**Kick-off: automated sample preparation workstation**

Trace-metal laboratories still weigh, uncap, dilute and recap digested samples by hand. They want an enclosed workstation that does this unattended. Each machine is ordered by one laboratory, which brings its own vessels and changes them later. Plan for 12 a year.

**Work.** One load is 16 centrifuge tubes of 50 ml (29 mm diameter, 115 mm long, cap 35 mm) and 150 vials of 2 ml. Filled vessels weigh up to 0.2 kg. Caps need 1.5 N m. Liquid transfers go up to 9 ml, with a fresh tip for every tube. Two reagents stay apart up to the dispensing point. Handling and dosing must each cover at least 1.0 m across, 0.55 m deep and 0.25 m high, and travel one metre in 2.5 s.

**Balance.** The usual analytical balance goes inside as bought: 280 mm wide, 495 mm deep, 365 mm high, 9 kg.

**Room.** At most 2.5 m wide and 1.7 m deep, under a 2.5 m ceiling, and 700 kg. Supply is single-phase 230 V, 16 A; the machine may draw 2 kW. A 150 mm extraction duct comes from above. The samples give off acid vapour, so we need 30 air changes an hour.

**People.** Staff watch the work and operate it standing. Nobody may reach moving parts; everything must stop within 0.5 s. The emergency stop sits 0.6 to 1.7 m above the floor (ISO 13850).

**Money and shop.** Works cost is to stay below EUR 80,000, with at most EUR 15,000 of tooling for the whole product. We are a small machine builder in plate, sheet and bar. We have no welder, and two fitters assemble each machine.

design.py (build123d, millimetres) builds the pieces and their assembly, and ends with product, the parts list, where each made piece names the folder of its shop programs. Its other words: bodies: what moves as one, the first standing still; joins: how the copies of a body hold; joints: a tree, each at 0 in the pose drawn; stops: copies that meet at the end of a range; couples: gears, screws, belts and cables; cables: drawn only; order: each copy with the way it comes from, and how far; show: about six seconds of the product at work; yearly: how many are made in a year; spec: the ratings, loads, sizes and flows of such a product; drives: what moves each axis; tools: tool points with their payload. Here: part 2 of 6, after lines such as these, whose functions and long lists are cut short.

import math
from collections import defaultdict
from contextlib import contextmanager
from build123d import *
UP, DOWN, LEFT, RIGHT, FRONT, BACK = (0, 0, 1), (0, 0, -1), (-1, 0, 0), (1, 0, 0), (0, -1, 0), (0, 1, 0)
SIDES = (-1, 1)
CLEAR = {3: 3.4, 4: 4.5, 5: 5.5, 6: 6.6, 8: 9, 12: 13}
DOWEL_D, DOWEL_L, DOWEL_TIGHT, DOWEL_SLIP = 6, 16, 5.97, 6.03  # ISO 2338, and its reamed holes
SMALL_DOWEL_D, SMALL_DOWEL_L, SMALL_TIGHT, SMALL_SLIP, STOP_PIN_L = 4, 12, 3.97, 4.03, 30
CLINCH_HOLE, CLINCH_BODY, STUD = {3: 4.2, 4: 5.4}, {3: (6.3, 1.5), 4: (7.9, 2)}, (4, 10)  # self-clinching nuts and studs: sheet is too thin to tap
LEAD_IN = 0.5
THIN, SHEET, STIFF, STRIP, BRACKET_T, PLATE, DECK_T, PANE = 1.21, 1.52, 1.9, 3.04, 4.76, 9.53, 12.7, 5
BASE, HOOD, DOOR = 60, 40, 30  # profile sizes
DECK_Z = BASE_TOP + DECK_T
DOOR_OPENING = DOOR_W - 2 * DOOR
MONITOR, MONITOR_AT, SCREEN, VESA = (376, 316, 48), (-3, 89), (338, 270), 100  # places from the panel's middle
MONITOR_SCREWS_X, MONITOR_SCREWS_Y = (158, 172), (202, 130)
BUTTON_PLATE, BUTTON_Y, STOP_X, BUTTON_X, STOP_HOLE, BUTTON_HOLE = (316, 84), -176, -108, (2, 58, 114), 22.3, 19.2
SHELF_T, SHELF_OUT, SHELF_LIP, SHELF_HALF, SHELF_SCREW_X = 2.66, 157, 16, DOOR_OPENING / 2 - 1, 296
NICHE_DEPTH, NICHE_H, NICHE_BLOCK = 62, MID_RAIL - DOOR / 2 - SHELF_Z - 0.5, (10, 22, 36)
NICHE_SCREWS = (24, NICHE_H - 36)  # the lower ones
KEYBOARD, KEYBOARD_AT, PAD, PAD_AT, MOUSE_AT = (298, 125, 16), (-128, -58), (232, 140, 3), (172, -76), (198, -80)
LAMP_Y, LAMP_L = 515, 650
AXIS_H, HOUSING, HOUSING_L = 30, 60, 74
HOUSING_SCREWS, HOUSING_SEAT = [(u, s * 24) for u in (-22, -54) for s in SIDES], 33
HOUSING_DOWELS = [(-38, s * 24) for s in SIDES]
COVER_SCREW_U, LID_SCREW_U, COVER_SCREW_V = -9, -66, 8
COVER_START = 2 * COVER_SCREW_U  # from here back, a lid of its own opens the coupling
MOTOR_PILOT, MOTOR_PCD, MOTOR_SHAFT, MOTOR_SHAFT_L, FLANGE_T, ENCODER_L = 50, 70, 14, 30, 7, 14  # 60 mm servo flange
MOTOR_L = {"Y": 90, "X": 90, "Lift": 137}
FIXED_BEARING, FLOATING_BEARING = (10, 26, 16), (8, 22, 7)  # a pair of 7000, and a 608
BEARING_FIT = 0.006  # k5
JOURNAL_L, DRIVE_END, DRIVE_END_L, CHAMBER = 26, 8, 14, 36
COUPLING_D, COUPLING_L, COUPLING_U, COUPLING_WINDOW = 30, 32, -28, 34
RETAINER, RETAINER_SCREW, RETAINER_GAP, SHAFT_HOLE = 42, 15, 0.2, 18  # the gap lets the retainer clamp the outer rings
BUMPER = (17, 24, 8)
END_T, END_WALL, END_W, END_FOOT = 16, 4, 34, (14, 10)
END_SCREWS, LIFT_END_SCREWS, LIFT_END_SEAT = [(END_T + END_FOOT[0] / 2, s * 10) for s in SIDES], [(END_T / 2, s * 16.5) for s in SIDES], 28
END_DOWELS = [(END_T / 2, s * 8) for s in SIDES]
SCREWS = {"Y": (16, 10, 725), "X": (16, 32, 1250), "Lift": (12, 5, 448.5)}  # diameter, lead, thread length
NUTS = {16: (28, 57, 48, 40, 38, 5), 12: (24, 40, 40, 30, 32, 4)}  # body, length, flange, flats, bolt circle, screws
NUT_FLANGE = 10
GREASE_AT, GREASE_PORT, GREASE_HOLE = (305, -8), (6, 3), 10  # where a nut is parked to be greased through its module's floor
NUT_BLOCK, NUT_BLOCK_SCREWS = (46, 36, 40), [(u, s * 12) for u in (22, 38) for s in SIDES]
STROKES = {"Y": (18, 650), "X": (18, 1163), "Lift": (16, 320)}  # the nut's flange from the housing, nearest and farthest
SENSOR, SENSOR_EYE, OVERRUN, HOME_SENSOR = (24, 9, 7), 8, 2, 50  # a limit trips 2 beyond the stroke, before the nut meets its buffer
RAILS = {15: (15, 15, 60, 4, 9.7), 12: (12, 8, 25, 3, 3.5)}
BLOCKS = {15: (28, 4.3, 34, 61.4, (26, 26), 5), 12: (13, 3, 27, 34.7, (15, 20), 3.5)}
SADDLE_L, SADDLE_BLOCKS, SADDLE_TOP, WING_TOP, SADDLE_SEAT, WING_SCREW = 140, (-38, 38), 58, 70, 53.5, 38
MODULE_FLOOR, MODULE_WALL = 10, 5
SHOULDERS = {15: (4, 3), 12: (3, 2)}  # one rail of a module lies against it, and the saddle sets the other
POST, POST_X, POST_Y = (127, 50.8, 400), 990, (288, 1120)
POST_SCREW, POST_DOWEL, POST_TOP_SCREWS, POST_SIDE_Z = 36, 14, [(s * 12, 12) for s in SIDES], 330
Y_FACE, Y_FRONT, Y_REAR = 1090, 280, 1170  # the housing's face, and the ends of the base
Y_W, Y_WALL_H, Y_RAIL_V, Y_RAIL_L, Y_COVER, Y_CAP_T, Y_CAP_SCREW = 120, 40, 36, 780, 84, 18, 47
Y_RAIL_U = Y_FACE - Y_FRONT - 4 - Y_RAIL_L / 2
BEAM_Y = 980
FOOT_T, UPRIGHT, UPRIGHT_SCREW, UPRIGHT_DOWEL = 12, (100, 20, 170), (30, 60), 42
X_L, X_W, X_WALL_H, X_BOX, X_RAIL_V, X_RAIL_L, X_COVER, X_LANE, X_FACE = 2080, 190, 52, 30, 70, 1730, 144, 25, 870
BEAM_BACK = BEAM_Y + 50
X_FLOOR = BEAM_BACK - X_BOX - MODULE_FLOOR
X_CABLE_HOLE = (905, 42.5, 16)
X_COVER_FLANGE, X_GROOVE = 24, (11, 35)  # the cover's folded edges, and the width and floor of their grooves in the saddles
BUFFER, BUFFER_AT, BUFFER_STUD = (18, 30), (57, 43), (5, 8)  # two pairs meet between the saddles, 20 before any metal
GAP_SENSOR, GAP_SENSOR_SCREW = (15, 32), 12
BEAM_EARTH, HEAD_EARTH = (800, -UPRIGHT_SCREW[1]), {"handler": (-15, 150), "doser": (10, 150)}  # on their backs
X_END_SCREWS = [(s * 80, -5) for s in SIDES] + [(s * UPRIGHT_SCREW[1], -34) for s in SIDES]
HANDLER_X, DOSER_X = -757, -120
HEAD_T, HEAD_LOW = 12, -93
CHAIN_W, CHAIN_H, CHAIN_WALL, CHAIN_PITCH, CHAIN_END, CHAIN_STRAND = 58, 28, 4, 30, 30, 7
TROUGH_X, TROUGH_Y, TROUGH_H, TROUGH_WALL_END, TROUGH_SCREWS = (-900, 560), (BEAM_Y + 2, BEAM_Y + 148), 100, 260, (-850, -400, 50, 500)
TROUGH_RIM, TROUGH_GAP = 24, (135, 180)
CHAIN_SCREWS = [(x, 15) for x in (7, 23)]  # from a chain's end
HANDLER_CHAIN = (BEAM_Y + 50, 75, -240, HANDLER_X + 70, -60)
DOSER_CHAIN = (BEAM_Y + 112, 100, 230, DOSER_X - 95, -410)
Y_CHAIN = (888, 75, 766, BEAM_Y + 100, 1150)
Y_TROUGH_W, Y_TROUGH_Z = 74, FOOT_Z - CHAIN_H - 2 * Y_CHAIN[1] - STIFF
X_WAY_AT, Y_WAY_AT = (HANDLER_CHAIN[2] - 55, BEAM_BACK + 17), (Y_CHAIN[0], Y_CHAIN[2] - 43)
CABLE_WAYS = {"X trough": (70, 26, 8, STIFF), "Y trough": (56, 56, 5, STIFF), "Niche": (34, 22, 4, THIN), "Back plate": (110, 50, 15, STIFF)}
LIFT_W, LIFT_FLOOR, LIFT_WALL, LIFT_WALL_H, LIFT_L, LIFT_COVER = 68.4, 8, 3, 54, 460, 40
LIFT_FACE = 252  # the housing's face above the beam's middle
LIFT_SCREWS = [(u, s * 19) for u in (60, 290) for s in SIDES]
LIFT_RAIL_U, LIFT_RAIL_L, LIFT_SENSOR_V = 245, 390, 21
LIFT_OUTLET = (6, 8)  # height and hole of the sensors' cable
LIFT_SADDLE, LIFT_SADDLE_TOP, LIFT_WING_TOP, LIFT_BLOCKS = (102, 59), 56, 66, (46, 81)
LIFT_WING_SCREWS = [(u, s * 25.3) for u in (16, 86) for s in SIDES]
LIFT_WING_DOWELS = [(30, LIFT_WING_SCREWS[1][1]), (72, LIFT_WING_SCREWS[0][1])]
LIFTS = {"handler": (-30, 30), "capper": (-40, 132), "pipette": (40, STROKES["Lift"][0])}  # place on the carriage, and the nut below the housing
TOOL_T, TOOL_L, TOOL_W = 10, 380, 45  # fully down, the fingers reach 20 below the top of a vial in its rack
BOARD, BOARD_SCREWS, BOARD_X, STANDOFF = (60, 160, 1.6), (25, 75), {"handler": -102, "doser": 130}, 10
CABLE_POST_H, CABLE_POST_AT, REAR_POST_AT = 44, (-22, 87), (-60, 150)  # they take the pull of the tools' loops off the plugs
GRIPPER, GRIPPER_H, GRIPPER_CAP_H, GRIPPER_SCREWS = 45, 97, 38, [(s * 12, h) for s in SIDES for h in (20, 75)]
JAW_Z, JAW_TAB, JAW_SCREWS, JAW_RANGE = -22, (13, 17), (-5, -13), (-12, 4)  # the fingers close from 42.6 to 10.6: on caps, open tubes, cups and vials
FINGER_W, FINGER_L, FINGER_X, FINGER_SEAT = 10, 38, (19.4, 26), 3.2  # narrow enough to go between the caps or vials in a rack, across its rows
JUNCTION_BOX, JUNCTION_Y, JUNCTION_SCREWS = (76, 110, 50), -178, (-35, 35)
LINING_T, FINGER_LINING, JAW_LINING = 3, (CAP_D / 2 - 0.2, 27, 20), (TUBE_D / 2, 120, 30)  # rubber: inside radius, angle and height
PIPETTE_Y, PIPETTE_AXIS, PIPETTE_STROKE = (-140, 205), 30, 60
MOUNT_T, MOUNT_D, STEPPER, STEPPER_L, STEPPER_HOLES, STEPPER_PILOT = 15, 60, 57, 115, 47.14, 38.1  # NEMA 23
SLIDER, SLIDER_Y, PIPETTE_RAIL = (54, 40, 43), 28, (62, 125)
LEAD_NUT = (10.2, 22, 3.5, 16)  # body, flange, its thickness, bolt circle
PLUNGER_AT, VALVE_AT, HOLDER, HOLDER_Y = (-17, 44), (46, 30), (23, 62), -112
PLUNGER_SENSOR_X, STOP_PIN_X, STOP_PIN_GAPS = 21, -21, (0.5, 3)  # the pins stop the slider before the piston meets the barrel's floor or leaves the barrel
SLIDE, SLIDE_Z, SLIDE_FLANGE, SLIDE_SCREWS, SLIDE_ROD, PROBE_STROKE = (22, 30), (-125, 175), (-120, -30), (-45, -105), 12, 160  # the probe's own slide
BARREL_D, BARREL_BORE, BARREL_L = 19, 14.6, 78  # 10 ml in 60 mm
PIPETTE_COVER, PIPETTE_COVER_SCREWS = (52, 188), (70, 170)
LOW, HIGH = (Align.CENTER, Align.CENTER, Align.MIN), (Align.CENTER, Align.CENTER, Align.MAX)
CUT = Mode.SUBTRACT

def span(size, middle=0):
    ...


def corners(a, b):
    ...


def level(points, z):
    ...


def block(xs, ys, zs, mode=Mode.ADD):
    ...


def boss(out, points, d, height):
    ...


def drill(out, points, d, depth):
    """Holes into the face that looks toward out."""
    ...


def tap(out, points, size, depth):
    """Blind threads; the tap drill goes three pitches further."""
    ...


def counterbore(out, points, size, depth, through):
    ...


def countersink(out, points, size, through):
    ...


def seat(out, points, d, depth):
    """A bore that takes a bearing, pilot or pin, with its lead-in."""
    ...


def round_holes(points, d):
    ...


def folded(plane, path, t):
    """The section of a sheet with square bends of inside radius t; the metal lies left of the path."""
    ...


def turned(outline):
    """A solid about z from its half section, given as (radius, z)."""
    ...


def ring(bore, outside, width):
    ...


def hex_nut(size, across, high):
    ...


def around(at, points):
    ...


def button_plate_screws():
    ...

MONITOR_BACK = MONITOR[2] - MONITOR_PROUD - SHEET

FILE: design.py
def make_monitor_bracket():
    inner, outer, wide = MONITOR[1] / 2 + 2, MONITOR_SCREWS_X[1] + 14, MONITOR_SCREWS_X[0] + 12
    with BuildPart() as bracket:
        extrude(folded(Plane.YZ, [(outer, 0), (inner, 0), (inner, -MONITOR_BACK), (-inner, -MONITOR_BACK), (-inner, 0), (-outer, 0)], STIFF), amount=wide, both=True)
        drill(UP, level(corners(*MONITOR_SCREWS_X), 0), CLINCH_HOLE[4], STIFF)
        drill(UP, level(corners(VESA / 2, VESA / 2), -MONITOR_BACK), CLEAR[4], STIFF)
        drill(UP, [(110, -100, -MONITOR_BACK)], 50, STIFF)  # for the plugs
    return bracket.part


def make_monitor_angle():
    inner = MONITOR[0] / 2 + 0.5
    with BuildPart() as angle:
        extrude(folded(Plane.XZ, [(MONITOR_SCREWS_Y[0] + 12, 0), (inner, 0), (inner, -26)], STIFF), amount=MONITOR_SCREWS_Y[1] + 12, both=True)
        drill(UP, [(MONITOR_SCREWS_Y[0], s * MONITOR_SCREWS_Y[1], 0) for s in SIDES], CLINCH_HOLE[4], STIFF)
    return angle.part


def make_button_plate():
    with BuildPart() as plate:
        with BuildSketch():
            RectangleRounded(*BUTTON_PLATE, 3)
            round_holes(button_plate_screws(), CLEAR[3])
            round_holes([(STOP_X, 0)], STOP_HOLE)
            round_holes([(x, 6) for x in BUTTON_X], BUTTON_HOLE)
        extrude(amount=STIFF)
    return plate.part


def make_stop_guard():
    with BuildPart() as guard:
        add(turned([(STOP_HOLE / 2, 0), (37, 0), (40, 42), (37, 42), (34.2, 2), (STOP_HOLE / 2, 2)]))
        block(span(90), span(34), (14, 42), CUT)  # notches for the fingers that release it
    return guard.part


def make_stop_body():
    with BuildPart() as body:
        boss(UP, [(0, 0, 0)], 29.5, 11)
        boss(DOWN, [(0, 0, 0)], 22, 14)
        boss(DOWN, [(0, 0, -14)], 21, 33)  # two NC contacts
    return body.part


def make_stop_head():
    with BuildPart() as head:
        boss(UP, [(0, 0, 20)], 40, 19)
        fillet(head.edges().group_by(Axis.Z)[-1], 9)
        boss(UP, [(0, 0, 11)], 18, 9)
    return head.part


def make_nut_m22():
    return hex_nut(22, 27, 5)


def make_nut_m19():
    return hex_nut(19, 22, 3)


def make_button_body():
    return turned([(0, -34), (8.5, -34), (8.5, -16), (9.5, -16), (9.5, 0), (13, 0), (13, 2), (11, 4), (8.5, 4), (8.5, 1), (0, 1)])


def make_button_lens():
    return turned([(0, 1), (8.5, 1), (8.5, 5), (7.5, 6), (0, 6)])


def niche_screws():
    return [(s * DOOR_OPENING / 2, DOOR / 2, z) for s in SIDES for z in NICHE_SCREWS]


NICHE_WAY_AT = (MOUSE_AT[0] + 5, 20)  # for the leads of keyboard and mouse


def cable_ways(name, plane, points):
    """Windows through a sheet whose middle lies in the plane."""
    with BuildSketch(plane, mode=Mode.PRIVATE) as windows:
        with Locations(*points):
            RectangleRounded(*CABLE_WAYS[name][:3])
    extrude(windows.sketch, amount=CABLE_WAYS[name][3] / 2, both=True, mode=CUT)


def make_edging(name):
    """U-section edge protector round a window; z = 0 is the sheet's middle."""
    wide, high, radius, t = CABLE_WAYS[name]
    with BuildPart() as edging:
        for outer, inner, half, mode in ((3, -1, t / 2 + 1, Mode.ADD), (4, 0, t / 2, CUT)):
            with BuildSketch():
                RectangleRounded(wide + 2 * outer, high + 2 * outer, radius + outer)
                RectangleRounded(wide + 2 * inner, high + 2 * inner, radius + inner, mode=CUT)
            extrude(amount=half, both=True, mode=mode)
    return edging.part


def make_niche():
    """The recess behind the shelf, whose rear edge it holds down; z = 0 is the shelf's top, y = 0 the door's front."""
    half = DOOR_OPENING / 2
    with BuildPart() as niche:
        extrude(folded(Plane.XY, [(half, 2), (half, NICHE_DEPTH), (-half, NICHE_DEPTH), (-half, 2)], THIN), amount=NICHE_H - 2 * THIN)
        extrude(folded(Plane.YZ, [(NICHE_DEPTH, 0), (NICHE_DEPTH, NICHE_H), (DOOR / 2, NICHE_H)], THIN), amount=half - 2 * THIN, both=True)
        for point in niche_screws():
            drill((point[0], 0, 0), [point], CLEAR[5], THIN)
        cable_ways("Niche", Plane.XZ.offset(THIN / 2 - NICHE_DEPTH), [NICHE_WAY_AT])
    return niche.part


def make_niche_block():
    with BuildPart() as piece:
        with BuildSketch():
            RectangleRounded(NICHE_BLOCK[1], NICHE_BLOCK[2], 3)
        extrude(amount=NICHE_BLOCK[0])
        counterbore(UP, [(0, 0, NICHE_BLOCK[0])], 5, 6, NICHE_BLOCK[0])
    return piece.part


def keyboard_clip_screws():
    return [(KEYBOARD_AT[0] + s * 12, KEYBOARD_AT[1] - KEYBOARD[1] / 2 - 10) for s in SIDES]


def make_shelf():
    with BuildPart() as shelf:
        extrude(folded(Plane.YZ, [(NICHE_DEPTH, 0), (-SHELF_OUT, 0), (-SHELF_OUT, -SHELF_LIP)], SHELF_T), amount=SHELF_HALF - 2 * SHELF_T, both=True)
        extrude(folded(Plane.XZ.offset(1), [(SHELF_HALF, -SHELF_LIP), (SHELF_HALF, 0), (-SHELF_HALF, 0), (-SHELF_HALF, -SHELF_LIP)], SHELF_T), amount=SHELF_OUT - 1 - 2 * SHELF_T)
        drill(UP, [(s * SHELF_SCREW_X, DOOR / 2, 0) for s in SIDES], CLEAR[5], SHELF_T)
        drill(UP, level(keyboard_clip_screws(), 0), CLINCH_HOLE[3], SHELF_T)
    return shelf.part


def make_keyboard_clip():
    with BuildPart() as clip:
        extrude(folded(Plane.YZ, [(-17, 0), (0, 0), (0, 18)], THIN), amount=20, both=True)
        drill(UP, [(s * 12, -10, THIN) for s in SIDES], CLEAR[3], THIN)
    return clip.part


def make_keyboard():
    with BuildPart() as keyboard:
        with BuildSketch():
            RectangleRounded(*KEYBOARD[:2], 5)
        extrude(amount=KEYBOARD[2])
        with BuildSketch(Plane.XY.offset(KEYBOARD[2])):
            with Locations((0, 9.5)):
                with GridLocations(19, 19, 15, 5):
                    Rectangle(16, 16)
            with Locations(*[(s * x, -47.5) for s in SIDES for x in (76, 95, 114, 133)]):
                Rectangle(16, 16)
            with Locations((0, -47.5)):
                Rectangle(130, 16)
        extrude(amount=5)
    return keyboard.part


def make_mouse_pad():
    with BuildPart() as pad:
        with BuildSketch():
            RectangleRounded(*PAD[:2], 8)
        extrude(amount=PAD[2])
    return pad.part


def make_mouse():
    with BuildPart() as mouse:
        for z, x, long, wide in ((0, 0, 52, 28), (10, 0, 55, 31), (22, 5, 47, 28), (32, 11, 31, 19), (37, 14, 12, 8)):
            with BuildSketch(Plane.XY.offset(z)):
                with Locations((x, 0)):
                    Ellipse(long, wide)
        loft()
        boss(BACK, [(-28, -3, 21)], 18, 6)  # scroll wheel
    return mouse.part


def make_lamp():
    with BuildPart() as lamp:
        block(span(26), span(LAMP_L), (-24, 0))
        fillet(lamp.edges().filter_by(Axis.Y).group_by(Axis.Z)[0], 9)
        for y in span(LAMP_L - 30):
            block(span(HOOD + 18), span(20, y), (-2, 0))
        drill(DOWN, level(corners(HOOD / 2, (LAMP_L - 30) / 2), -2), CLEAR[5], 2)
    return lamp.part


# ---------------------------------------------------------------- screw drive


def on_circle(d):
    return corners(d / math.sqrt(8), d / math.sqrt(8))


def about_axis(u, points):
    return [(u, v, AXIS_H + w) for v, w in points]


def cover_screws(u, z=HOUSING):
    return [(u, s * COVER_SCREW_V, z) for s in SIDES]


def dowel_sockets(points):
    seat(DOWN, level(points, 0), SMALL_SLIP, SMALL_DOWEL_L / 2 + 1)


def make_drive_housing():
    front, rear = [(-RETAINER_GAP, 0, AXIS_H)], [(-HOUSING_L, 0, AXIS_H)]
    with BuildPart() as housing:
        block((-HOUSING_L, -RETAINER_GAP), span(HOUSING), (0, HOUSING))
        seat(RIGHT, front, FIXED_BEARING[1], FIXED_BEARING[2] - RETAINER_GAP)
        drill(RIGHT, front, 22, HOUSING_L)
        drill(LEFT, rear, CHAMBER, HOUSING_L - FIXED_BEARING[2] - 4)
        seat(LEFT, rear, MOTOR_PILOT + 0.02, 3.5)
        drill(UP, [(COUPLING_U - COUPLING_L / 2, 0, HOUSING)], COUPLING_WINDOW, HOUSING / 2)  # the key reaches both screws of the coupling
        tap(RIGHT, about_axis(-RETAINER_GAP, corners(RETAINER_SCREW, RETAINER_SCREW)), 3, 7)
        tap(LEFT, about_axis(-HOUSING_L, on_circle(MOTOR_PCD)), 5, 11)
        tap(UP, cover_screws(COVER_SCREW_U) + cover_screws(LID_SCREW_U), 4, 10)
        counterbore(UP, level(HOUSING_SCREWS, HOUSING), 5, HOUSING - HOUSING_SEAT, HOUSING)
        dowel_sockets(HOUSING_DOWELS)
    return housing.part


def make_bearing_retainer():
    with BuildPart() as retainer:
        with BuildSketch():
            RectangleRounded(RETAINER, RETAINER, 4)
            Circle(SHAFT_HOLE / 2, mode=CUT)
            round_holes(corners(RETAINER_SCREW, RETAINER_SCREW), CLEAR[3])
        extrude(amount=BRACKET_T)
    return retainer.part


def floating_seat():
    drill(LEFT, [(0, 0, AXIS_H)], SHAFT_HOLE, END_T)
    seat(RIGHT, [(END_T, 0, AXIS_H)], FLOATING_BEARING[1] + 0.02, END_T - END_WALL)  # the outer ring slides as the screw warms


def make_end_block():
    """Narrow and low enough for a saddle to pass over it."""
    with BuildPart() as end:
        block((0, END_T), span(END_W), (0, AXIS_H + END_W / 2))
        block((END_T, END_T + END_FOOT[0]), span(END_W), (0, END_FOOT[1]))
        floating_seat()
        dowel_sockets(END_DOWELS)
        drill(UP, level(END_SCREWS, END_FOOT[1]), CLEAR[4], END_FOOT[1])
    return end.part


def make_lift_end_block():
    with BuildPart() as end:
        block((0, END_T), span(HOUSING), (0, HOUSING))
        floating_seat()
        dowel_sockets(END_DOWELS)
        counterbore(UP, level(LIFT_END_SCREWS, HOUSING), 4, HOUSING - LIFT_END_SEAT, HOUSING)
        tap(UP, cover_screws(END_T / 2), 4, 10)
    return end.part


def make_bumper():
    return ring(*BUMPER)


def bearing_inner(bore, outside, width):
    a, b, (low, high) = bore / 2, bore / 2 + 2.5, span(width / 2, width / 2)
    return turned([(a, 0), (b, 0), (b, low), (b + 2, low), (b + 2, high), (b, high), (b, width), (a, width)])


def bearing_outer(bore, outside, width):
    """With its shields, which lie below the ring's faces."""
    a, b, c, (low, high) = bore / 2 + 2.55, outside / 2 - 2.2, outside / 2, span(width / 2 + 0.04, width / 2)
    return turned([(a, 0.5), (b, 0.5), (b, 0), (c - 0.3, 0), (c, 0.3), (c, width - 0.3), (c - 0.3, width), (b, width), (b, width - 0.5), (a, width - 0.5), (a, high), (a + 2, high), (a + 2, low), (a, low)])


def make_fixed_bearing_inner():
    return bearing_inner(*FIXED_BEARING)


def make_fixed_bearing_outer():
    return bearing_outer(*FIXED_BEARING)


def make_floating_bearing_inner():
    return bearing_inner(*FLOATING_BEARING)


def make_floating_bearing_outer():
    return bearing_outer(*FLOATING_BEARING)


def make_lock_nut():
    return hex_nut(FIXED_BEARING[0], 14, 8)


def make_coupling():
    """A slit hub at each end, drawn shut by its own screw; z = 0 is the end on the ball screw."""
    with BuildPart() as coupling:
        Cylinder(COUPLING_D / 2, COUPLING_L, align=LOW)
        drill(DOWN, [(0, 0, 0)], DRIVE_END, 13)
        drill(UP, [(0, 0, COUPLING_L)], MOTOR_SHAFT, 17)
        for zs in ((0, 11), (COUPLING_L - 11, COUPLING_L)):
            block((0, COUPLING_D), span(1), zs, CUT)
            drill(BACK, [(10.5, 15, sum(zs) / 2)], 6, 9)
            boss(BACK, [(10.5, 6, sum(zs) / 2)], 5.5, 3)
        with BuildSketch(Plane.XY.offset(13.5)):
            Circle(COUPLING_D / 2)
            Circle(COUPLING_D / 2 - 3, mode=CUT)
        extrude(amount=5, mode=CUT)
    return coupling.part


def motor_section(plane, size, relief):
    with BuildSketch(plane, mode=Mode.PRIVATE) as section:
        Rectangle(size, size)
        with Locations(*corners(size / 2, size / 2)):
            RectangleRounded(2 * relief, 2 * relief, relief / 3, mode=CUT)
    return section.sketch


def make_servo_stator(kind):
    """z = 0 is the flange's face; the sockets for power and encoder stand on +x."""
    with BuildPart() as stator:
        with BuildSketch():
            RectangleRounded(HOUSING, HOUSING, 3)
            round_holes(on_circle(MOTOR_PCD), CLEAR[5])
        extrude(amount=-FLANGE_T)
        extrude(motor_section(Plane.XY, HOUSING, 10.5), amount=ENCODER_L - MOTOR_L[kind])
        boss(UP, [(0, 0, 0)], MOTOR_PILOT, 3)
        drill(UP, [(0, 0, 3)], MOTOR_SHAFT + 0.1, 33)
        block((HOUSING / 2, HOUSING / 2 + 12), span(24), span(26, ENCODER_L + 15 - MOTOR_L[kind]))
    return stator.part


def make_servo_encoder():
    with BuildPart() as cap:
        extrude(motor_section(Plane.XY, HOUSING, 10.5), amount=-ENCODER_L)
        chamfer(cap.faces().sort_by(Axis.Z)[0].edges(), 1.5)
    return cap.part


def make_servo_rotor():
    r = MOTOR_SHAFT / 2
    return turned([(0, -29.9), (r, -29.9), (r, MOTOR_SHAFT_L - LEAD_IN), (r - LEAD_IN, MOTOR_SHAFT_L), (0, MOTOR_SHAFT_L)])


def make_ball_screw(kind):
    """z = 0 is the shoulder at the fixed bearing."""
    d, _, length = SCREWS[kind]
    near, far, end, tip = FIXED_BEARING[0] / 2, (FLOATING_BEARING[0] + BEARING_FIT) / 2, -JOURNAL_L - DRIVE_END_L, length + FLOATING_BEARING[2] + 1
    return turned([(0, end), (DRIVE_END / 2 - LEAD_IN, end), (DRIVE_END / 2, end + LEAD_IN), (DRIVE_END / 2, -JOURNAL_L), (near, -JOURNAL_L), (near, 0), (d / 2, 0), (d / 2, length),
                   (far, length), (far, tip - LEAD_IN), (far - LEAD_IN, tip), (0, tip)])


def make_ball_nut(d):
    """z = 0 is the flange's outer face."""
    body, length, flange, flats, circle, size = NUTS[d]
    with BuildPart() as nut:
        with BuildSketch():
            Circle(flange / 2)
            Rectangle(flange, flats, mode=Mode.INTERSECT)
            round_holes(on_circle(circle), CLEAR[size])
        extrude(amount=NUT_FLANGE)
        Cylinder(body / 2, length, align=LOW)
        chamfer(nut.faces().sort_by(Axis.Z)[-1].edges(), 0.8)
        Hole(d / 2 + 0.05)
        if d == 16:
            drill(FRONT, [(GREASE_AT[1], -flats / 2, NUT_FLANGE / 2)], *GREASE_PORT)  # a flush grease nipple, in the flat that looks at the floor
    return nut.part


def make_nut_block():
    body, _, _, _, circle, size = NUTS[16]
    long, wide, high = NUT_BLOCK
    with BuildPart() as piece:
        block((0, long), span(wide), span(high, AXIS_H))
        seat(LEFT, [(0, 0, AXIS_H)], body + 0.02, long)
        tap(LEFT, about_axis(0, on_circle(circle)), size, 12)
        tap(UP, level(NUT_BLOCK_SCREWS, AXIS_H + high / 2), 4, 7.7)
    return piece.part


def make_limit_sensor():
    with BuildPart() as sensor:
        block(span(SENSOR[0]), span(SENSOR[1]), (0, SENSOR[2]))
        counterbore(UP, [(0, 0, SENSOR[2])], 3, 3.2, SENSOR[2])
        drill(UP, [(x, 0, SENSOR[2]) for x in span(3.5, SENSOR_EYE)], 2.5, 0.5)  # sender and receiver
    return sensor.part


def make_gap_sensor():
    """Stands on the handler plate's edge, and looks along z at the other carriage."""
    deep, long = GAP_SENSOR
    with BuildPart() as sensor:
        block(span(long), span(HEAD_T), (0, deep))
        counterbore(UP, [(s * GAP_SENSOR_SCREW, 0, deep) for s in SIDES], 3, 3, deep)
        drill(UP, [(x, 0, deep) for x in span(7)], 5.5, 0.5)  # sender and receiver
    return sensor.part


def make_carriage_buffer():
    with BuildPart() as buffer:
        Cylinder(BUFFER[0] / 2, BUFFER[1], align=LOW)
        fillet(buffer.edges().group_by(Axis.Z)[-1], 2)
        boss(DOWN, [(0, 0, 0)], *BUFFER_STUD)
    return buffer.part


def rail_holes(size, length):
    pitch = RAILS[size][2]
    count = int((length - 12) // pitch) + 1
    return [(k - (count - 1) / 2) * pitch for k in range(count)]


def rail_section(size, play):
    w, h = RAILS[size][0] / 2 + play, RAILS[size][1]
    half = [(w, -play), (w, 0.45 * h), (w - 0.13 * h, 0.58 * h), (w - 0.13 * h, 0.68 * h), (w, 0.8 * h), (w, h + play)]
    with BuildSketch(Plane.YZ, mode=Mode.PRIVATE) as section:
        Polygon(*half, *[(-x, y) for x, y in half[::-1]], align=None)
    return section.sketch


def make_rail(size, length):
    _, high, _, screw, head_seat = RAILS[size]
    with BuildPart() as rail:
        extrude(rail_section(size, 0), amount=length / 2, both=True)
        counterbore(UP, [(x, 0, high) for x in rail_holes(size, length)], screw, high - head_seat, high)
    return rail.part


def block_screws(size, u=0, v=0):
    along, across = BLOCKS[size][4]
    return [(u + a, v + b) for a, b in corners(along / 2, across / 2)]


def make_guide_block(size):
    high, gap, wide, long, _, deep = BLOCKS[size]
    with BuildPart() as guide:
        block(span(0.64 * long), span(wide), (gap, high))
        block(span(long), span(wide - 1), (gap, high - 1))  # end caps and wipers
        extrude(rail_section(size, 0.05), amount=long / 2, both=True, mode=CUT)
        drill(UP, level(block_screws(size), high), RAILS[size][3], deep)
    return guide.part


def wing_v(wide, cover):
    return (wide / 2 - MODULE_WALL - 1 + cover / 2 + 2) / 2


def saddle(wide, cover, rail_v, lane, tunnel):
    """Bridges the screw on four guide blocks; its two wings reach past the cover."""
    low, roof, wing = BLOCKS[15][0], AXIS_H + NUT_BLOCK[2] / 2, wing_v(wide, cover)
    with BuildPart() as piece:
        block(span(SADDLE_L), span(wide - 2 * MODULE_WALL - 2), (low, WING_TOP))
        block(span(SADDLE_L), span(cover + 4), (SADDLE_TOP, WING_TOP), CUT)
        block(span(SADDLE_L), span(tunnel), (low, roof), CUT)
        counterbore(UP, [(x, y, WING_TOP) for u in SADDLE_BLOCKS for s in SIDES for x, y in block_screws(15, u, s * rail_v)], 4, WING_TOP - SADDLE_SEAT, WING_TOP - low)
        counterbore(UP, [(u - SADDLE_L / 2, lane + v, SADDLE_TOP) for u, v in NUT_BLOCK_SCREWS], 4, SADDLE_TOP - SADDLE_SEAT, SADDLE_TOP - roof)
        tap(UP, level(corners(WING_SCREW, wing), WING_TOP), 6, 13)
        seat(UP, [(0, s * wing, WING_TOP) for s in SIDES], DOWEL_TIGHT, DOWEL_L / 2)
    return piece.part


def make_y_saddle():
    return saddle(Y_W, Y_COVER, Y_RAIL_V, 0, NUT_BLOCK[1] + 1)


def buffer_places():
    return [(SADDLE_L / 2, s * BUFFER_AT[0], BUFFER_AT[1]) for s in SIDES]


def make_x_saddle():
    edge = X_COVER / 2 + 2
    with BuildPart() as piece:
        add(saddle(X_W, X_COVER, X_RAIL_V, X_LANE, 2 * X_LANE + NUTS[16][2] + 4))
        for s in SIDES:
            block(span(SADDLE_L), (s * (edge - X_GROOVE[0]), s * edge), (X_GROOVE[1], SADDLE_TOP), CUT)
        tap(RIGHT, buffer_places(), BUFFER_STUD[0], BUFFER_STUD[1] + 2)
    return piece.part


def channel_section(wide, wall_h, rail_v):
    """Floor, walls and the shoulder of the first rail."""
    thick, high = SHOULDERS[15]
    with BuildSketch(Plane.YZ, mode=Mode.PRIVATE) as section:
        with Locations((0, (wall_h - MODULE_FLOOR) / 2)):
            Rectangle(wide, wall_h + MODULE_FLOOR)
        with Locations((0, wall_h / 2)):
            Rectangle(wide - 2 * MODULE_WALL, wall_h, mode=CUT)
        with Locations((-rail_v - (RAILS[15][0] + thick) / 2, high / 2)):
            Rectangle(thick, high)
    return section.sketch


def sensor_places(kind):
    """Near limit, home and far limit. They look up at the nut with its block, or at a lift's saddle; the first is turned round."""
    near, far = STROKES[kind]
    start, end = (NUT_FLANGE, NUT_FLANGE + LIFT_SADDLE[0]) if kind == "Lift" else (0, NUT_FLANGE + NUT_BLOCK[0])
    first = near + start - OVERRUN + SENSOR_EYE
    return [(u, LIFT_SENSOR_V if kind == "Lift" else 0) for u in (first, first + HOME_SENSOR, far + end + OVERRUN - SENSOR_EYE)]


def drive_dowels(kind):
    return HOUSING_DOWELS + around((end_u(kind), 0), END_DOWELS)


def drive_holes(kind):
    """What one drive needs in its module's floor, by size: threads, the holes of its dowels, and the way of the grease gun."""
    holes = {5: HOUSING_SCREWS, 4: around((end_u(kind), 0), LIFT_END_SCREWS if kind == "Lift" else END_SCREWS), 3: sensor_places(kind), SMALL_TIGHT: drive_dowels(kind)}
    return holes if kind == "Lift" else holes | {GREASE_HOLE: [GREASE_AT]}


def end_u(kind):
    return SCREWS[kind][2] - END_WALL - 0.5  # the floating bearing has 0.5 to spare


def y_post_screws():
    return [(Y_FACE - y - b, a) for y in POST_Y for a, b in POST_TOP_SCREWS]


def make_y_base():
    near, far = Y_FACE - Y_REAR, Y_FACE - Y_FRONT
    with BuildPart() as base:
        extrude(Pos(X=near) * channel_section(Y_W, Y_WALL_H, Y_RAIL_V), amount=far - near, dir=RIGHT)
        drill(UP, [(Y_RAIL_U + u, s * Y_RAIL_V, 0) for u in rail_holes(15, Y_RAIL_L) for s in SIDES], 4, MODULE_FLOOR)
        for size, points in drive_holes("Y").items():
            drill(UP, level(points, 0), size, MODULE_FLOOR)
        countersink(UP, level(y_post_screws(), 0), 6, MODULE_FLOOR)
        tap(RIGHT, [(far, s * Y_CAP_SCREW, -MODULE_FLOOR / 2) for s in SIDES], 4, 10)
    return base.part


def make_y_end_cap():
    """Stands across the base's front end; y = 0 is the module's floor."""
    half, top = Y_W / 2, Y_COVER / 2 + 2
    with BuildPart() as cap:
        with BuildSketch():
            Polygon((-half, -MODULE_FLOOR), (half, -MODULE_FLOOR), (half, Y_WALL_H), (top, HOUSING), (-top, HOUSING), (-half, Y_WALL_H), align=None)
        extrude(amount=Y_CAP_T)
        counterbore(UP, [(s * Y_CAP_SCREW, -MODULE_FLOOR / 2, Y_CAP_T) for s in SIDES], 4, 6, Y_CAP_T)
        tap(BACK, [(s * COVER_SCREW_V, HOUSING, Y_CAP_T / 2) for s in SIDES], 4, 9)
    return cap.part


def cover_strip(us, wide, t, holes):
    with BuildPart() as cover:
        with BuildSketch():
            with Locations((sum(us) / 2, 0)):
                RectangleRounded(us[1] - us[0], wide, 2)
            round_holes([point[:2] for point in holes], CLEAR[4])
        extrude(amount=t)
    return cover.part


def make_coupling_lid():
    return cover_strip((-HOUSING_L, COVER_START - 1), LIFT_COVER, STIFF, cover_screws(LID_SCREW_U))


def y_cover_screws():
    return cover_screws(COVER_SCREW_U, HOUSING + STRIP) + cover_screws(Y_FACE - Y_FRONT + Y_CAP_T / 2, HOUSING + STRIP)


def make_y_cover():
    return cover_strip((COVER_START, Y_FACE - Y_FRONT + Y_CAP_T), Y_COVER, STRIP, y_cover_screws())


def make_gantry_post():
    with BuildPart() as post:
        block(span(POST[0]), span(POST[1]), (0, POST[2]))
        tap(DOWN, [(s * POST_SCREW, 0, 0) for s in SIDES], 8, 20)
        seat(DOWN, [(s * POST_DOWEL, 0, 0) for s in SIDES], DOWEL_TIGHT, DOWEL_L / 2)
        tap(UP, level(POST_TOP_SCREWS, POST[2]), 6, 14)
        tap(LEFT, [(-POST[0] / 2, y, POST_SIDE_Z) for y in span(24)], 5, 12)
    return post.part


def under_upright(x):
    return [(s * x, BEAM_BACK - BEAM_Y + UPRIGHT[1] / 2) for s in SIDES]


def foot_holes():
    """Screws and dowels, for the saddle below and the upright above."""
    wing = wing_v(Y_W, Y_COVER)
    counterbore(UP, level(corners(wing, WING_SCREW), FOOT_T), 6, 6.5, FOOT_T)
    seat(DOWN, [(s * wing, 0, 0) for s in SIDES], DOWEL_SLIP, FOOT_T)
    counterbore(DOWN, level(under_upright(UPRIGHT_SCREW[0]), 0), 6, 6.5, FOOT_T)
    seat(UP, level(under_upright(UPRIGHT_DOWEL), FOOT_T), DOWEL_SLIP, FOOT_T)


def make_left_foot():
    with BuildPart() as foot:
        with BuildSketch():
            RectangleRounded(Y_W + 4, SADDLE_L, 4)
        extrude(amount=FOOT_T)
        foot_holes()
    return foot.part


def y_chain_screws():
    return [(Y_CHAIN[0] - POST_X + v, Y_CHAIN[3] - BEAM_Y + u) for u, v in CHAIN_SCREWS]


def make_right_foot():
    chain_x, chain_y = Y_CHAIN[0] - POST_X, Y_CHAIN[3] - BEAM_Y
    with BuildPart() as foot:
        with BuildSketch() as outline:
            left, right, near, far = chain_x - 38, Y_W / 2 + 2, -SADDLE_L / 2, chain_y + CHAIN_END + 4
            Polygon((-right, near), (right, near), (right, -near), (chain_x + 38, far), (left, far), (left, 20), align=None)
            fillet(outline.vertices(), 4)
            with Locations((chain_x, chain_y - 26)):
                RectangleRounded(56, 46, 8, mode=CUT)  # the cables come up here
            round_holes(y_chain_screws(), CLEAR[4])
        extrude(amount=FOOT_T)
        foot_holes()
    return foot.part


def make_upright():
    wide, thick, high = UPRIGHT
    with BuildPart() as upright:
        with BuildSketch() as outline:
            Rectangle(wide, high, align=(Align.CENTER, Align.MIN))
            chamfer(outline.vertices().group_by(Axis.Y)[-1], 6)
        extrude(amount=thick)
        counterbore(UP, [(x, X_W / 2 + y, thick) for x, y in corners(*UPRIGHT_SCREW)], 6, 6.5, thick)
        tap(FRONT, [(s * UPRIGHT_SCREW[0], 0, thick / 2) for s in SIDES], 6, 13)
        seat(FRONT, [(s * UPRIGHT_DOWEL, 0, thick / 2) for s in SIDES], DOWEL_TIGHT, DOWEL_L / 2)
    return upright.part


def make_beam():
    """The X axes' base: a channel on a box; z = 0 is its floor, y is up in the product."""
    back = -MODULE_FLOOR - X_BOX
    with BuildPart() as beam:
        extrude(channel_section(X_W, X_WALL_H, X_RAIL_V), amount=X_L / 2, both=True)
        with BuildSketch(Plane.YZ):
            with Locations((0, back + X_BOX / 2)):
                Rectangle(X_W, X_BOX)
            with Locations(*[(v, back + (X_BOX + MODULE_WALL) / 2) for v in (-UPRIGHT_SCREW[1], 0, UPRIGHT_SCREW[1])]):
                Rectangle(UPRIGHT_SCREW[1] - MODULE_WALL, X_BOX - MODULE_WALL, mode=CUT)
            with Locations(*[(s * UPRIGHT_SCREW[1], back + 6) for s in SIDES]):
                Rectangle(14, 12)  # ribs for the uprights' screws
        extrude(amount=X_L / 2, both=True)
        drill(UP, [(u, s * X_RAIL_V, 0) for u in rail_holes(15, X_RAIL_L) for s in SIDES], 4, MODULE_FLOOR)
        for size, points in drive_holes("X").items():
            drill(UP, [(s * (u - X_FACE), s * (X_LANE + v), 0) for u, v in points for s in SIDES], size, -back if size == GREASE_HOLE else MODULE_FLOOR)
        drill(UP, [(s * X_CABLE_HOLE[0], s * X_CABLE_HOLE[1], 0) for s in SIDES], X_CABLE_HOLE[2], -back)
        drill(DOWN, [(s * POST_X + x, y, back) for s in SIDES for x, y in corners(*UPRIGHT_SCREW)], 6, 12)
        tap(DOWN, [(*BEAM_EARTH, back)], 4, 8)
        tap(BACK, [(x, X_W / 2, -MODULE_FLOOR / 2) for x in TROUGH_SCREWS], 4, 8)
        for s in SIDES:
            tap((s, 0, 0), [(s * X_L / 2, v, w) for v, w in X_END_SCREWS], 4, 9)
    return beam.part


def make_beam_end_plate():
    low, high = -MODULE_FLOOR - X_BOX, HOUSING + STIFF
    with BuildPart() as plate:
        with BuildSketch():
            Polygon((-X_W / 2, low), (X_W / 2, low), (X_W / 2, X_WALL_H), (X_COVER / 2, high), (-X_COVER / 2, high), (-X_W / 2, X_WALL_H), align=None)
            round_holes(X_END_SCREWS, CLEAR[4])
        extrude(amount=BRACKET_T)
    return plate.part


def x_cover_screws():
    return [(s * (u - X_FACE), s * (X_LANE + v), z) for u, v, z in cover_screws(COVER_SCREW_U, HOUSING + STIFF) for s in SIDES]


def make_x_cover():
    """A channel, stiff enough to keep off the saddles when the gantry starts and stops."""
    half, edge = X_COVER / 2, STIFF - X_COVER_FLANGE
    with BuildPart() as cover:
        extrude(folded(Plane.YZ, [(half, edge), (half, STIFF), (-half, STIFF), (-half, edge)], STIFF), amount=X_FACE - COVER_START, both=True)
        drill(UP, [(x, y, STIFF) for x, y, _ in x_cover_screws()], CLEAR[4], STIFF)
    return cover.part


def make_x_motor_cover():
    """Lies over a drive's housing and motor, in line with the long cover; y = 0 is the beam's middle."""
    return cover_strip((X_FACE - X_L / 2 + 0.5, COVER_START - 1), X_COVER, STIFF, [(u, v + X_LANE) for u, v, _ in cover_screws(LID_SCREW_U)])


# ---------------------------------------------------------------- energy chains


def chain_threads():
    """The upper mouths of a chain end's M4 inserts."""
    return [(u, s * v, z) for z in (CHAIN_WALL - CHAIN_H / 2, CHAIN_H / 2) for u, v in CHAIN_SCREWS for s in SIDES]


def make_chain_end():
    with BuildPart() as end:
        with BuildSketch(Plane.YZ):
            RectangleRounded(CHAIN_W, CHAIN_H, 2)
            Rectangle(CHAIN_W - 2 * CHAIN_WALL, CHAIN_H - 2 * CHAIN_WALL, mode=CUT)
        extrude(amount=CHAIN_END + CHAIN_PITCH)
        block((CHAIN_END, CHAIN_END + CHAIN_PITCH / 2), span(CHAIN_W - 2 * CHAIN_WALL), span(CHAIN_H), CUT)
        drill(UP, chain_threads(), 4, CHAIN_WALL)
    return end.part


def fixed_end_screws(chain):
    """Along the chain's run, and across it."""
    across, _, fixed, _, bend = chain
    return [(fixed + math.copysign(u, bend - fixed), across + v) for u, v in CHAIN_SCREWS]


def make_x_trough():
    near, far = TROUGH_Y
    with BuildPart() as trough:
        extrude(folded(Plane.YZ.offset(TROUGH_X[0]), [(near, TROUGH_H), (near, 0), (far, 0), (far, TROUGH_RIM)], STIFF), amount=TROUGH_X[1] - TROUGH_X[0], dir=RIGHT)
        for xs in (TROUGH_GAP, (TROUGH_WALL_END, TROUGH_X[1])):
            block(xs, (near, near + STIFF), (TROUGH_RIM, TROUGH_H), CUT)
        drill(UP, [(x, X_FLOOR + MODULE_FLOOR / 2, STIFF) for x in TROUGH_SCREWS], CLEAR[4], STIFF)
        drill(UP, level(fixed_end_screws(HANDLER_CHAIN) + fixed_end_screws(DOSER_CHAIN), STIFF), CLEAR[4], STIFF)
        cable_ways("X trough", Plane.XY.offset(STIFF / 2), [X_WAY_AT])  # the handler's cables come up here
    return trough.part

def y_trough_screws():
    return [(POST_X - POST[0] / 2 - STIFF, y + b, DECK_Z + POST_SIDE_Z - Y_TROUGH_Z) for y in POST_Y for b in span(24)]


def make_y_trough():
    right, ys = POST_X - POST[0] / 2, (POST_Y[0] - POST[1] / 2, POST_Y[1] + POST[1] / 2)
    with BuildPart() as trough:
        extrude(folded(Plane.XZ.offset(-ys[0]), [(right - Y_TROUGH_W, 16), (right - Y_TROUGH_W, 0), (right, 0), (right, 44)], STIFF), amount=ys[1] - ys[0], dir=BACK)
        drill(LEFT, y_trough_screws(), CLEAR[5], STIFF)
        drill(UP, [(x, y, STIFF) for y, x in fixed_end_screws(Y_CHAIN)], CLEAR[4], STIFF)
        cable_ways("Y trough", Plane.XY.offset(STIFF / 2), [Y_WAY_AT])
    return trough.part


# ---------------------------------------------------------------- carriages; x to the right, y up, z toward the doors

CARRIAGES = {"handler": (HANDLER_X, HANDLER_CHAIN, ["handler"], (-64, 55), (5, 45)), "doser": (DOSER_X, DOSER_CHAIN, ["capper", "pipette"], (-78, 78), (-68, -28))}  # place, chain, lifts, plate's sides, chain arm's screws


def head_top(carriage):
    return X_W / 2 + STIFF + 2 * CARRIAGES[carriage][1][1] - BRACKET_T


def lift_screws(lift):
    return [(LIFTS[lift][0] + v, LIFT_FACE - u) for u, v in LIFT_SCREWS]


def board_screws(carriage):
    return [(BOARD_X[carriage] + x, y) for x, y in corners(*BOARD_SCREWS)]


def cable_post_at(carriage):
    return BOARD_X[carriage] + CABLE_POST_AT[0], CABLE_POST_AT[1]


def head_plate(carriage):
    _, _, lifts, sides, arm_screws = CARRIAGES[carriage]
    wing, top, ear = wing_v(X_W, X_COVER), head_top(carriage), BOARD_X[carriage]
    out, near, far = ear + math.copysign(BOARD[0] / 2 + 3, ear), sides[ear > 0], sides[ear < 0]
    with BuildPart() as plate:
        with BuildSketch() as outline:
            with BuildLine():
                Polyline((far, HEAD_LOW), (out, HEAD_LOW), (out, -HEAD_LOW), (near, -HEAD_LOW), (near, top), (far, top), close=True)
            make_face()
            fillet(outline.vertices().sort_by_distance((near, -HEAD_LOW))[0], 12)
        extrude(amount=HEAD_T, dir=UP)
        counterbore(UP, level(corners(WING_SCREW, wing), HEAD_T), 6, 6.5, HEAD_T)
        seat(DOWN, [(0, s * wing, 0) for s in SIDES], DOWEL_SLIP, HEAD_T)
        drill(UP, [(x, y, HEAD_T) for lift in lifts for x, y in lift_screws(lift)], 5, HEAD_T)
        drill(UP, level(board_screws(carriage), HEAD_T), 3, HEAD_T)
        drill(UP, level([cable_post_at(carriage), HEAD_EARTH[carriage]] + [REAR_POST_AT] * (carriage == "doser"), HEAD_T), 4, HEAD_T)
        tap(BACK, [(x, top, HEAD_T / 2) for x in arm_screws], 4, 10)
        if carriage == "handler":
            tap(RIGHT, [(far, s * GAP_SENSOR_SCREW, HEAD_T / 2) for s in SIDES], 3, 9)
    return plate.part


def make_handler_plate():
    return head_plate("handler")


def make_doser_plate():
    return head_plate("doser")


def moving_end_screws(carriage):
    place, (across, _, _, moving, bend), *_ = CARRIAGES[carriage]
    return [(moving - place + math.copysign(u, bend - moving), across + v - X_FLOOR + WING_TOP) for u, v in CHAIN_SCREWS]


def chain_arm(carriage):
    """Lies on the head plate's top edge and reaches back to the chain; y = 0 is the plate's back."""
    on_plate, on_chain = [(x, -HEAD_T / 2) for x in CARRIAGES[carriage][4]], moving_end_screws(carriage)
    left, right = min(x for x, _ in on_plate + on_chain) - 9, max(x for x, _ in on_plate + on_chain) + 9
    reach = on_chain[0][1] + 14
    with BuildPart() as arm:
        with BuildSketch():
            with Locations(((left + right) / 2, (reach - HEAD_T) / 2)):
                RectangleRounded(right - left, reach + HEAD_T, 4)
            round_holes(on_plate + on_chain, CLEAR[4])
        extrude(amount=BRACKET_T)
    return arm.part


def make_handler_chain_arm():
    return chain_arm("handler")


def make_doser_chain_arm():
    return chain_arm("doser")


def make_head_board():
    with BuildPart() as board:
        with BuildSketch():
            RectangleRounded(*BOARD[:2], 2)
            round_holes(corners(*BOARD_SCREWS), 3.2)
        extrude(amount=BOARD[2])
    return board.part


def make_standoff():
    with BuildPart() as standoff:
        with BuildSketch():
            RegularPolygon(5.5 / 2, 6, major_radius=False)
        extrude(amount=STANDOFF)
        drill(UP, [(0, 0, STANDOFF)], 3, 6)
        boss(DOWN, [(0, 0, 0)], 3, 6)
    return standoff.part


def make_cable_post():
    """A spacer with a clip that is strapped round the cables; they run along y."""
    with BuildPart() as post:
        with BuildSketch():
            RegularPolygon(4, 6, major_radius=False)
        extrude(amount=CABLE_POST_H - 7)
        boss(BACK, [(0, -4, CABLE_POST_H)], 18, 8)
        drill(BACK, [(0, 4, CABLE_POST_H)], 14, 8)
        boss(DOWN, [(0, 0, 0)], 4, 8)
    return post.part


# ---------------------------------------------------------------- lifts


def make_lift_base():
    (thick, high), side = SHOULDERS[12], -RAILS[12][0] / 2
    with BuildPart() as base:
        block((-HOUSING_L, LIFT_L), span(LIFT_W), (-LIFT_FLOOR, LIFT_WALL_H))
        block((-HOUSING_L, LIFT_L), span(LIFT_W - 2 * LIFT_WALL), (0, LIFT_WALL_H), CUT)
        block(span(LIFT_RAIL_L, LIFT_RAIL_U), (side - thick, side), (0, high))
        drill(UP, [(LIFT_RAIL_U + u, 0, 0) for u in rail_holes(12, LIFT_RAIL_L)], 3, LIFT_FLOOR)
        for size, points in drive_holes("Lift").items():
            drill(UP, level(points, 0), size, LIFT_FLOOR)
        countersink(UP, level(LIFT_SCREWS, 0), 5, LIFT_FLOOR)
        drill(BACK, [(sensor_places("Lift")[0][0], LIFT_W / 2, LIFT_OUTLET[0])], LIFT_OUTLET[1], LIFT_WALL)
    return base.part


def make_lift_saddle():
    body, length, _, _, circle, size = NUTS[12]
    (long, wide), low, floor = LIFT_SADDLE, BLOCKS[12][0], 20
    with BuildPart() as piece:
        block((0, long), span(wide), (low, LIFT_WING_TOP))
        block((0, long), span(LIFT_COVER + 2), (LIFT_SADDLE_TOP, LIFT_WING_TOP), CUT)
        with BuildSketch(Plane.XY.offset(floor)):
            with Locations((65, 0)):
                RectangleRounded(62, 30, 6.5)  # reaches the guide blocks' screws
        extrude(amount=LIFT_SADDLE_TOP - floor, mode=CUT)
        seat(LEFT, [(0, 0, AXIS_H)], body + 0.02, length - NUT_FLANGE + 0.5)
        drill(RIGHT, [(long, 0, AXIS_H)], 14, long)
        tap(LEFT, about_axis(0, on_circle(circle)), size, 12)
        drill(DOWN, [(x, y, low) for u in LIFT_BLOCKS for x, y in block_screws(12, u)], CLEAR[3], floor - low)
        tap(UP, level(LIFT_WING_SCREWS, LIFT_WING_TOP), 4, 9)
        seat(UP, level(LIFT_WING_DOWELS, LIFT_WING_TOP), SMALL_TIGHT, SMALL_DOWEL_L / 2)
    return piece.part


def lift_cover_screws():
    return cover_screws(COVER_SCREW_U, HOUSING + STIFF) + cover_screws(LIFT_L - END_T / 2, HOUSING + STIFF)


def make_lift_cover():
    return cover_strip((COVER_START, LIFT_L), LIFT_COVER, STIFF, lift_cover_screws())


# ---------------------------------------------------------------- tools; a tool plate's y = 0 is the top of its saddle


def tool_plate_screws():
    return [(v, -u) for u, v in LIFT_WING_SCREWS]


def tool_plate_holes():
    counterbore(UP, level(tool_plate_screws(), TOOL_T), 4, 4.5, TOOL_T)
    seat(DOWN, [(v, -u, 0) for u, v in LIFT_WING_DOWELS], SMALL_SLIP, TOOL_T)


def make_gripper_plate():
    half, wide, shoulder = TOOL_W / 2, LIFT_SADDLE[1] / 2 + 1, -LIFT_SADDLE[0]
    side = [(half, -TOOL_L), (half, shoulder - 16), (wide, shoulder), (wide, 0)]
    with BuildPart() as plate:
        with BuildSketch() as outline:
            Polygon(*side, *[(-x, y) for x, y in side[::-1]], align=None)
            fillet(outline.vertices().group_by(Axis.Y)[1], 20)
        extrude(amount=TOOL_T)
        tool_plate_holes()
        counterbore(DOWN, [(x, h - TOOL_L, 0) for x, h in GRIPPER_SCREWS] + [(0, JUNCTION_Y + y, 0) for y in JUNCTION_SCREWS], 4, 4.5, TOOL_T)
    return plate.part


def make_gripper_body():
    """z = 0 is its lower face, from which the rotor hangs."""
    with BuildPart() as body:
        with BuildSketch():
            RectangleRounded(GRIPPER, GRIPPER, 3)
        extrude(amount=GRIPPER_H)
        drill(DOWN, [(0, 0, 0)], 20.1, 15.1)
        drill(BACK, [(x, GRIPPER / 2, h) for x, h in GRIPPER_SCREWS], 4, 8)
        drill(FRONT, [(s * 14, -GRIPPER / 2, 16) for s in SIDES], 5, 1.5)
    return body.part


def make_gripper_motor():
    with BuildPart() as motor:
        with BuildSketch(Plane.XY.offset(GRIPPER_H)):
            RectangleRounded(GRIPPER, GRIPPER, 5)
        extrude(amount=GRIPPER_CAP_H)
        boss(LEFT, [(-GRIPPER / 2, 0, GRIPPER_H + GRIPPER_CAP_H / 2)], 12, 10)  # M12 socket
    return motor.part


def make_gripper_rotor():
    with BuildPart() as rotor:
        add(turned([(0, -20), (21, -20), (21, -0.3), (10, -0.3), (10, 15), (0, 15)]))
        block(span(50), span(18), (-16, -11), CUT)  # T slot of the jaws
        block(span(50), span(12), (-20, -16), CUT)
    return rotor.part


def finger_screws(x, z=0):
    return [(x, 0, z + down) for down in JAW_SCREWS]


def make_gripper_jaw():
    """The rack runs in one half of the T slot; the finger lies on the tab, and butts on the foot above it."""
    with BuildPart() as jaw:
        block((-10, 21), (0.05, 8.95), (-15.95, -11.05))
        block((-10, 21), (0.05, 5.95), (-20.1, -15.95))
        block((JAW_TAB[0], 21), span(FINGER_W), (JAW_Z, -20.1))
        block((JAW_TAB[0], FINGER_X[0]), span(FINGER_W), (JAW_Z - JAW_TAB[1], JAW_Z))
        drill(RIGHT, finger_screws(FINGER_X[0], JAW_Z), 3, FINGER_X[0] - JAW_TAB[0])
    return jaw.part


def make_finger():
    face, back = FINGER_X
    with BuildPart() as finger:
        block((face, back), span(FINGER_W), (-FINGER_L, 0))
        drill(DOWN, [(0, 0, -FINGER_L)], 2 * (FINGER_LINING[0] + LINING_T), FINGER_LINING[2])
        counterbore(RIGHT, finger_screws(back), 3, FINGER_SEAT, back - face)
    return finger.part


def lining(radius, angle, high):
    """A strip of rubber sheet as it lies in its hollow, which looks toward -x; it hangs from z = 0."""
    with BuildPart() as strip:
        with BuildSketch(Plane.XZ.rotated((0, 0, -angle / 2))):
            with Locations((radius + LINING_T / 2, -high / 2)):
                Rectangle(LINING_T, high)
        revolve(axis=Axis.Z, revolution_arc=angle)
    return strip.part


def make_finger_lining():
    return lining(*FINGER_LINING)


def make_junction_box():
    with BuildPart() as box:
        with BuildSketch():
            RectangleRounded(*JUNCTION_BOX[:2], 3)
        extrude(amount=JUNCTION_BOX[2])
        chamfer(box.faces().sort_by(Axis.Z)[-1].edges(), 1.5)
        drill(DOWN, [(0, y, 0) for y in JUNCTION_SCREWS], 4, 8)
    return box.part


def mount_screws():
    return [(s * 12, PIPETTE_Y[1] - MOUNT_T / 2) for s in SIDES]


def holder_screws():
    return [(s * 18, HOLDER_Y - HOLDER[0] / 2) for s in SIDES]


def plunger_sensors():
    """Home, at the slider's lower edge, and the upper limit; the first is turned round."""
    low, high = span(SLIDER[1], SLIDER_Y)
    return [(PLUNGER_SENSOR_X, low + STOP_PIN_GAPS[0] + SENSOR_EYE), (PLUNGER_SENSOR_X, high + PIPETTE_STROKE + OVERRUN - SENSOR_EYE)]


def stop_pins():
    low, high = span(SLIDER[1] + DOWEL_D, SLIDER_Y)
    return [(STOP_PIN_X, low - STOP_PIN_GAPS[0]), (STOP_PIN_X, high + PIPETTE_STROKE + STOP_PIN_GAPS[1])]


def make_pipette_plate():
    half = LIFT_SADDLE[1] / 2 + 1
    with BuildPart() as plate:
        block((-half, half), PIPETTE_Y, (0, TOOL_T))
        tool_plate_holes()
        counterbore(DOWN, level(mount_screws() + holder_screws(), 0), 4, 4.5, TOOL_T)
        drill(UP, [(0, PIPETTE_RAIL[0] + y, TOOL_T) for y in rail_holes(12, PIPETTE_RAIL[1])], 3, TOOL_T)
        for s in SIDES:
            tap((s, 0, 0), [(s * half, y, TOOL_T / 2) for y in PIPETTE_COVER_SCREWS], 3, 7)
        tap(RIGHT, [(half, y, TOOL_T / 2) for y in SLIDE_SCREWS], 4, 9)
        drill(UP, level(plunger_sensors(), TOOL_T), 3, TOOL_T)
        seat(UP, level(stop_pins(), TOOL_T), DOWEL_TIGHT, TOOL_T)
    return plate.part


# The pipette's blocks lie as in the product: z up, y = 0 on the plate's face


def make_pipette_mount():
    with BuildPart() as mount:
        block(span(LIFT_SADDLE[1] + 2), (-MOUNT_D, 0), (-MOUNT_T, 0))
        seat(UP, [(0, -PIPETTE_AXIS, 0)], STEPPER_PILOT + 0.1, 2)
        drill(UP, [(0, -PIPETTE_AXIS, 0)], 14, MOUNT_T)
        drill(UP, [(x, y - PIPETTE_AXIS, 0) for x, y in corners(STEPPER_HOLES / 2, STEPPER_HOLES / 2)], 4, MOUNT_T)
        tap(BACK, [(x, 0, -MOUNT_T / 2) for x, _ in mount_screws()], 4, 9)
    return mount.part


def make_pipette_motor():
    with BuildPart() as motor:
        with BuildSketch():
            RectangleRounded(STEPPER, STEPPER, 4)
            round_holes(corners(STEPPER_HOLES / 2, STEPPER_HOLES / 2), 5)
        extrude(amount=5)
        extrude(motor_section(Plane.XY, STEPPER, 9.5), amount=STEPPER_L)
        boss(DOWN, [(0, 0, 0)], STEPPER_PILOT, 1.6)
        drill(DOWN, [(0, 0, -1.6)], 8.1, 31.6)
        block((STEPPER / 2, STEPPER / 2 + 8), span(20), span(22, STEPPER_L - 20))
    return motor.part


def make_pipette_screw():
    return turned([(0, -PIPETTE_Y[1]), (3.3, -PIPETTE_Y[1]), (4, 0.7 - PIPETTE_Y[1]), (4, 29.9), (0, 29.9)])


def lead_nut_screws():
    return [(s * LEAD_NUT[3] / 2, 0) for s in SIDES]


def make_pipette_nut():
    body, flange, thick, _ = LEAD_NUT
    with BuildPart() as nut:
        add(turned([(4.05, -11), (body / 2, -11), (body / 2, 0), (flange / 2, 0), (flange / 2, thick), (4.05, thick)]))
        drill(UP, level(lead_nut_screws(), thick), CLEAR[3], thick)
    return nut.part


def make_pipette_slider():
    wide, high, deep = SLIDER
    back = -BLOCKS[12][0]
    with BuildPart() as slider:
        block(span(wide), (back - deep, back), span(high))
        seat(UP, [(0, -PIPETTE_AXIS, high / 2)], LEAD_NUT[0] + 0.1, high)
        tap(UP, [(x, -PIPETTE_AXIS, high / 2) for x, _ in lead_nut_screws()], 3, 6)
        counterbore(FRONT, [(x, back - deep, z) for z, x in block_screws(12)], 3, deep - 17, deep)
        tap(DOWN, [(PLUNGER_AT[0], -PLUNGER_AT[1], -high / 2)], 4, 7)
    return slider.part


def make_barrel_holder():
    high, deep = HOLDER
    with BuildPart() as holder:
        block(span(LIFT_SADDLE[1] + 2), (-deep, 0), (-high, 0))
        seat(UP, [(PLUNGER_AT[0], -PLUNGER_AT[1], 0)], BARREL_D + 0.1, high)
        drill(FRONT, [(PLUNGER_AT[0], -deep, -high / 2)], 4, deep - PLUNGER_AT[1])
        tap(BACK, [(x, 0, -high / 2) for x, _ in holder_screws()], 4, 9)
    return holder.part


def make_pipette_barrel():
    """z = 0 is under its flange; the nozzle has an M6 thread."""
    r, bore = BARREL_D / 2, BARREL_BORE / 2
    return turned([(1, -BARREL_L - 8), (3, -BARREL_L - 8), (3, -BARREL_L), (r, -BARREL_L), (r, 0), (r + 2.5, 0), (r + 2.5, 3), (bore, 3), (bore, 6 - BARREL_L), (1, 6 - BARREL_L)])


def make_pipette_plunger():
    top, low = SLIDER_Y - SLIDER[1] / 2 - HOLDER_Y, 7 - BARREL_L
    return turned([(0, low), (BARREL_BORE / 2 - 0.02, low), (BARREL_BORE / 2 - 0.02, low + 10), (3.5, low + 10), (3.5, top), (2, top), (2, top + 5.5), (0, top + 5.5)])
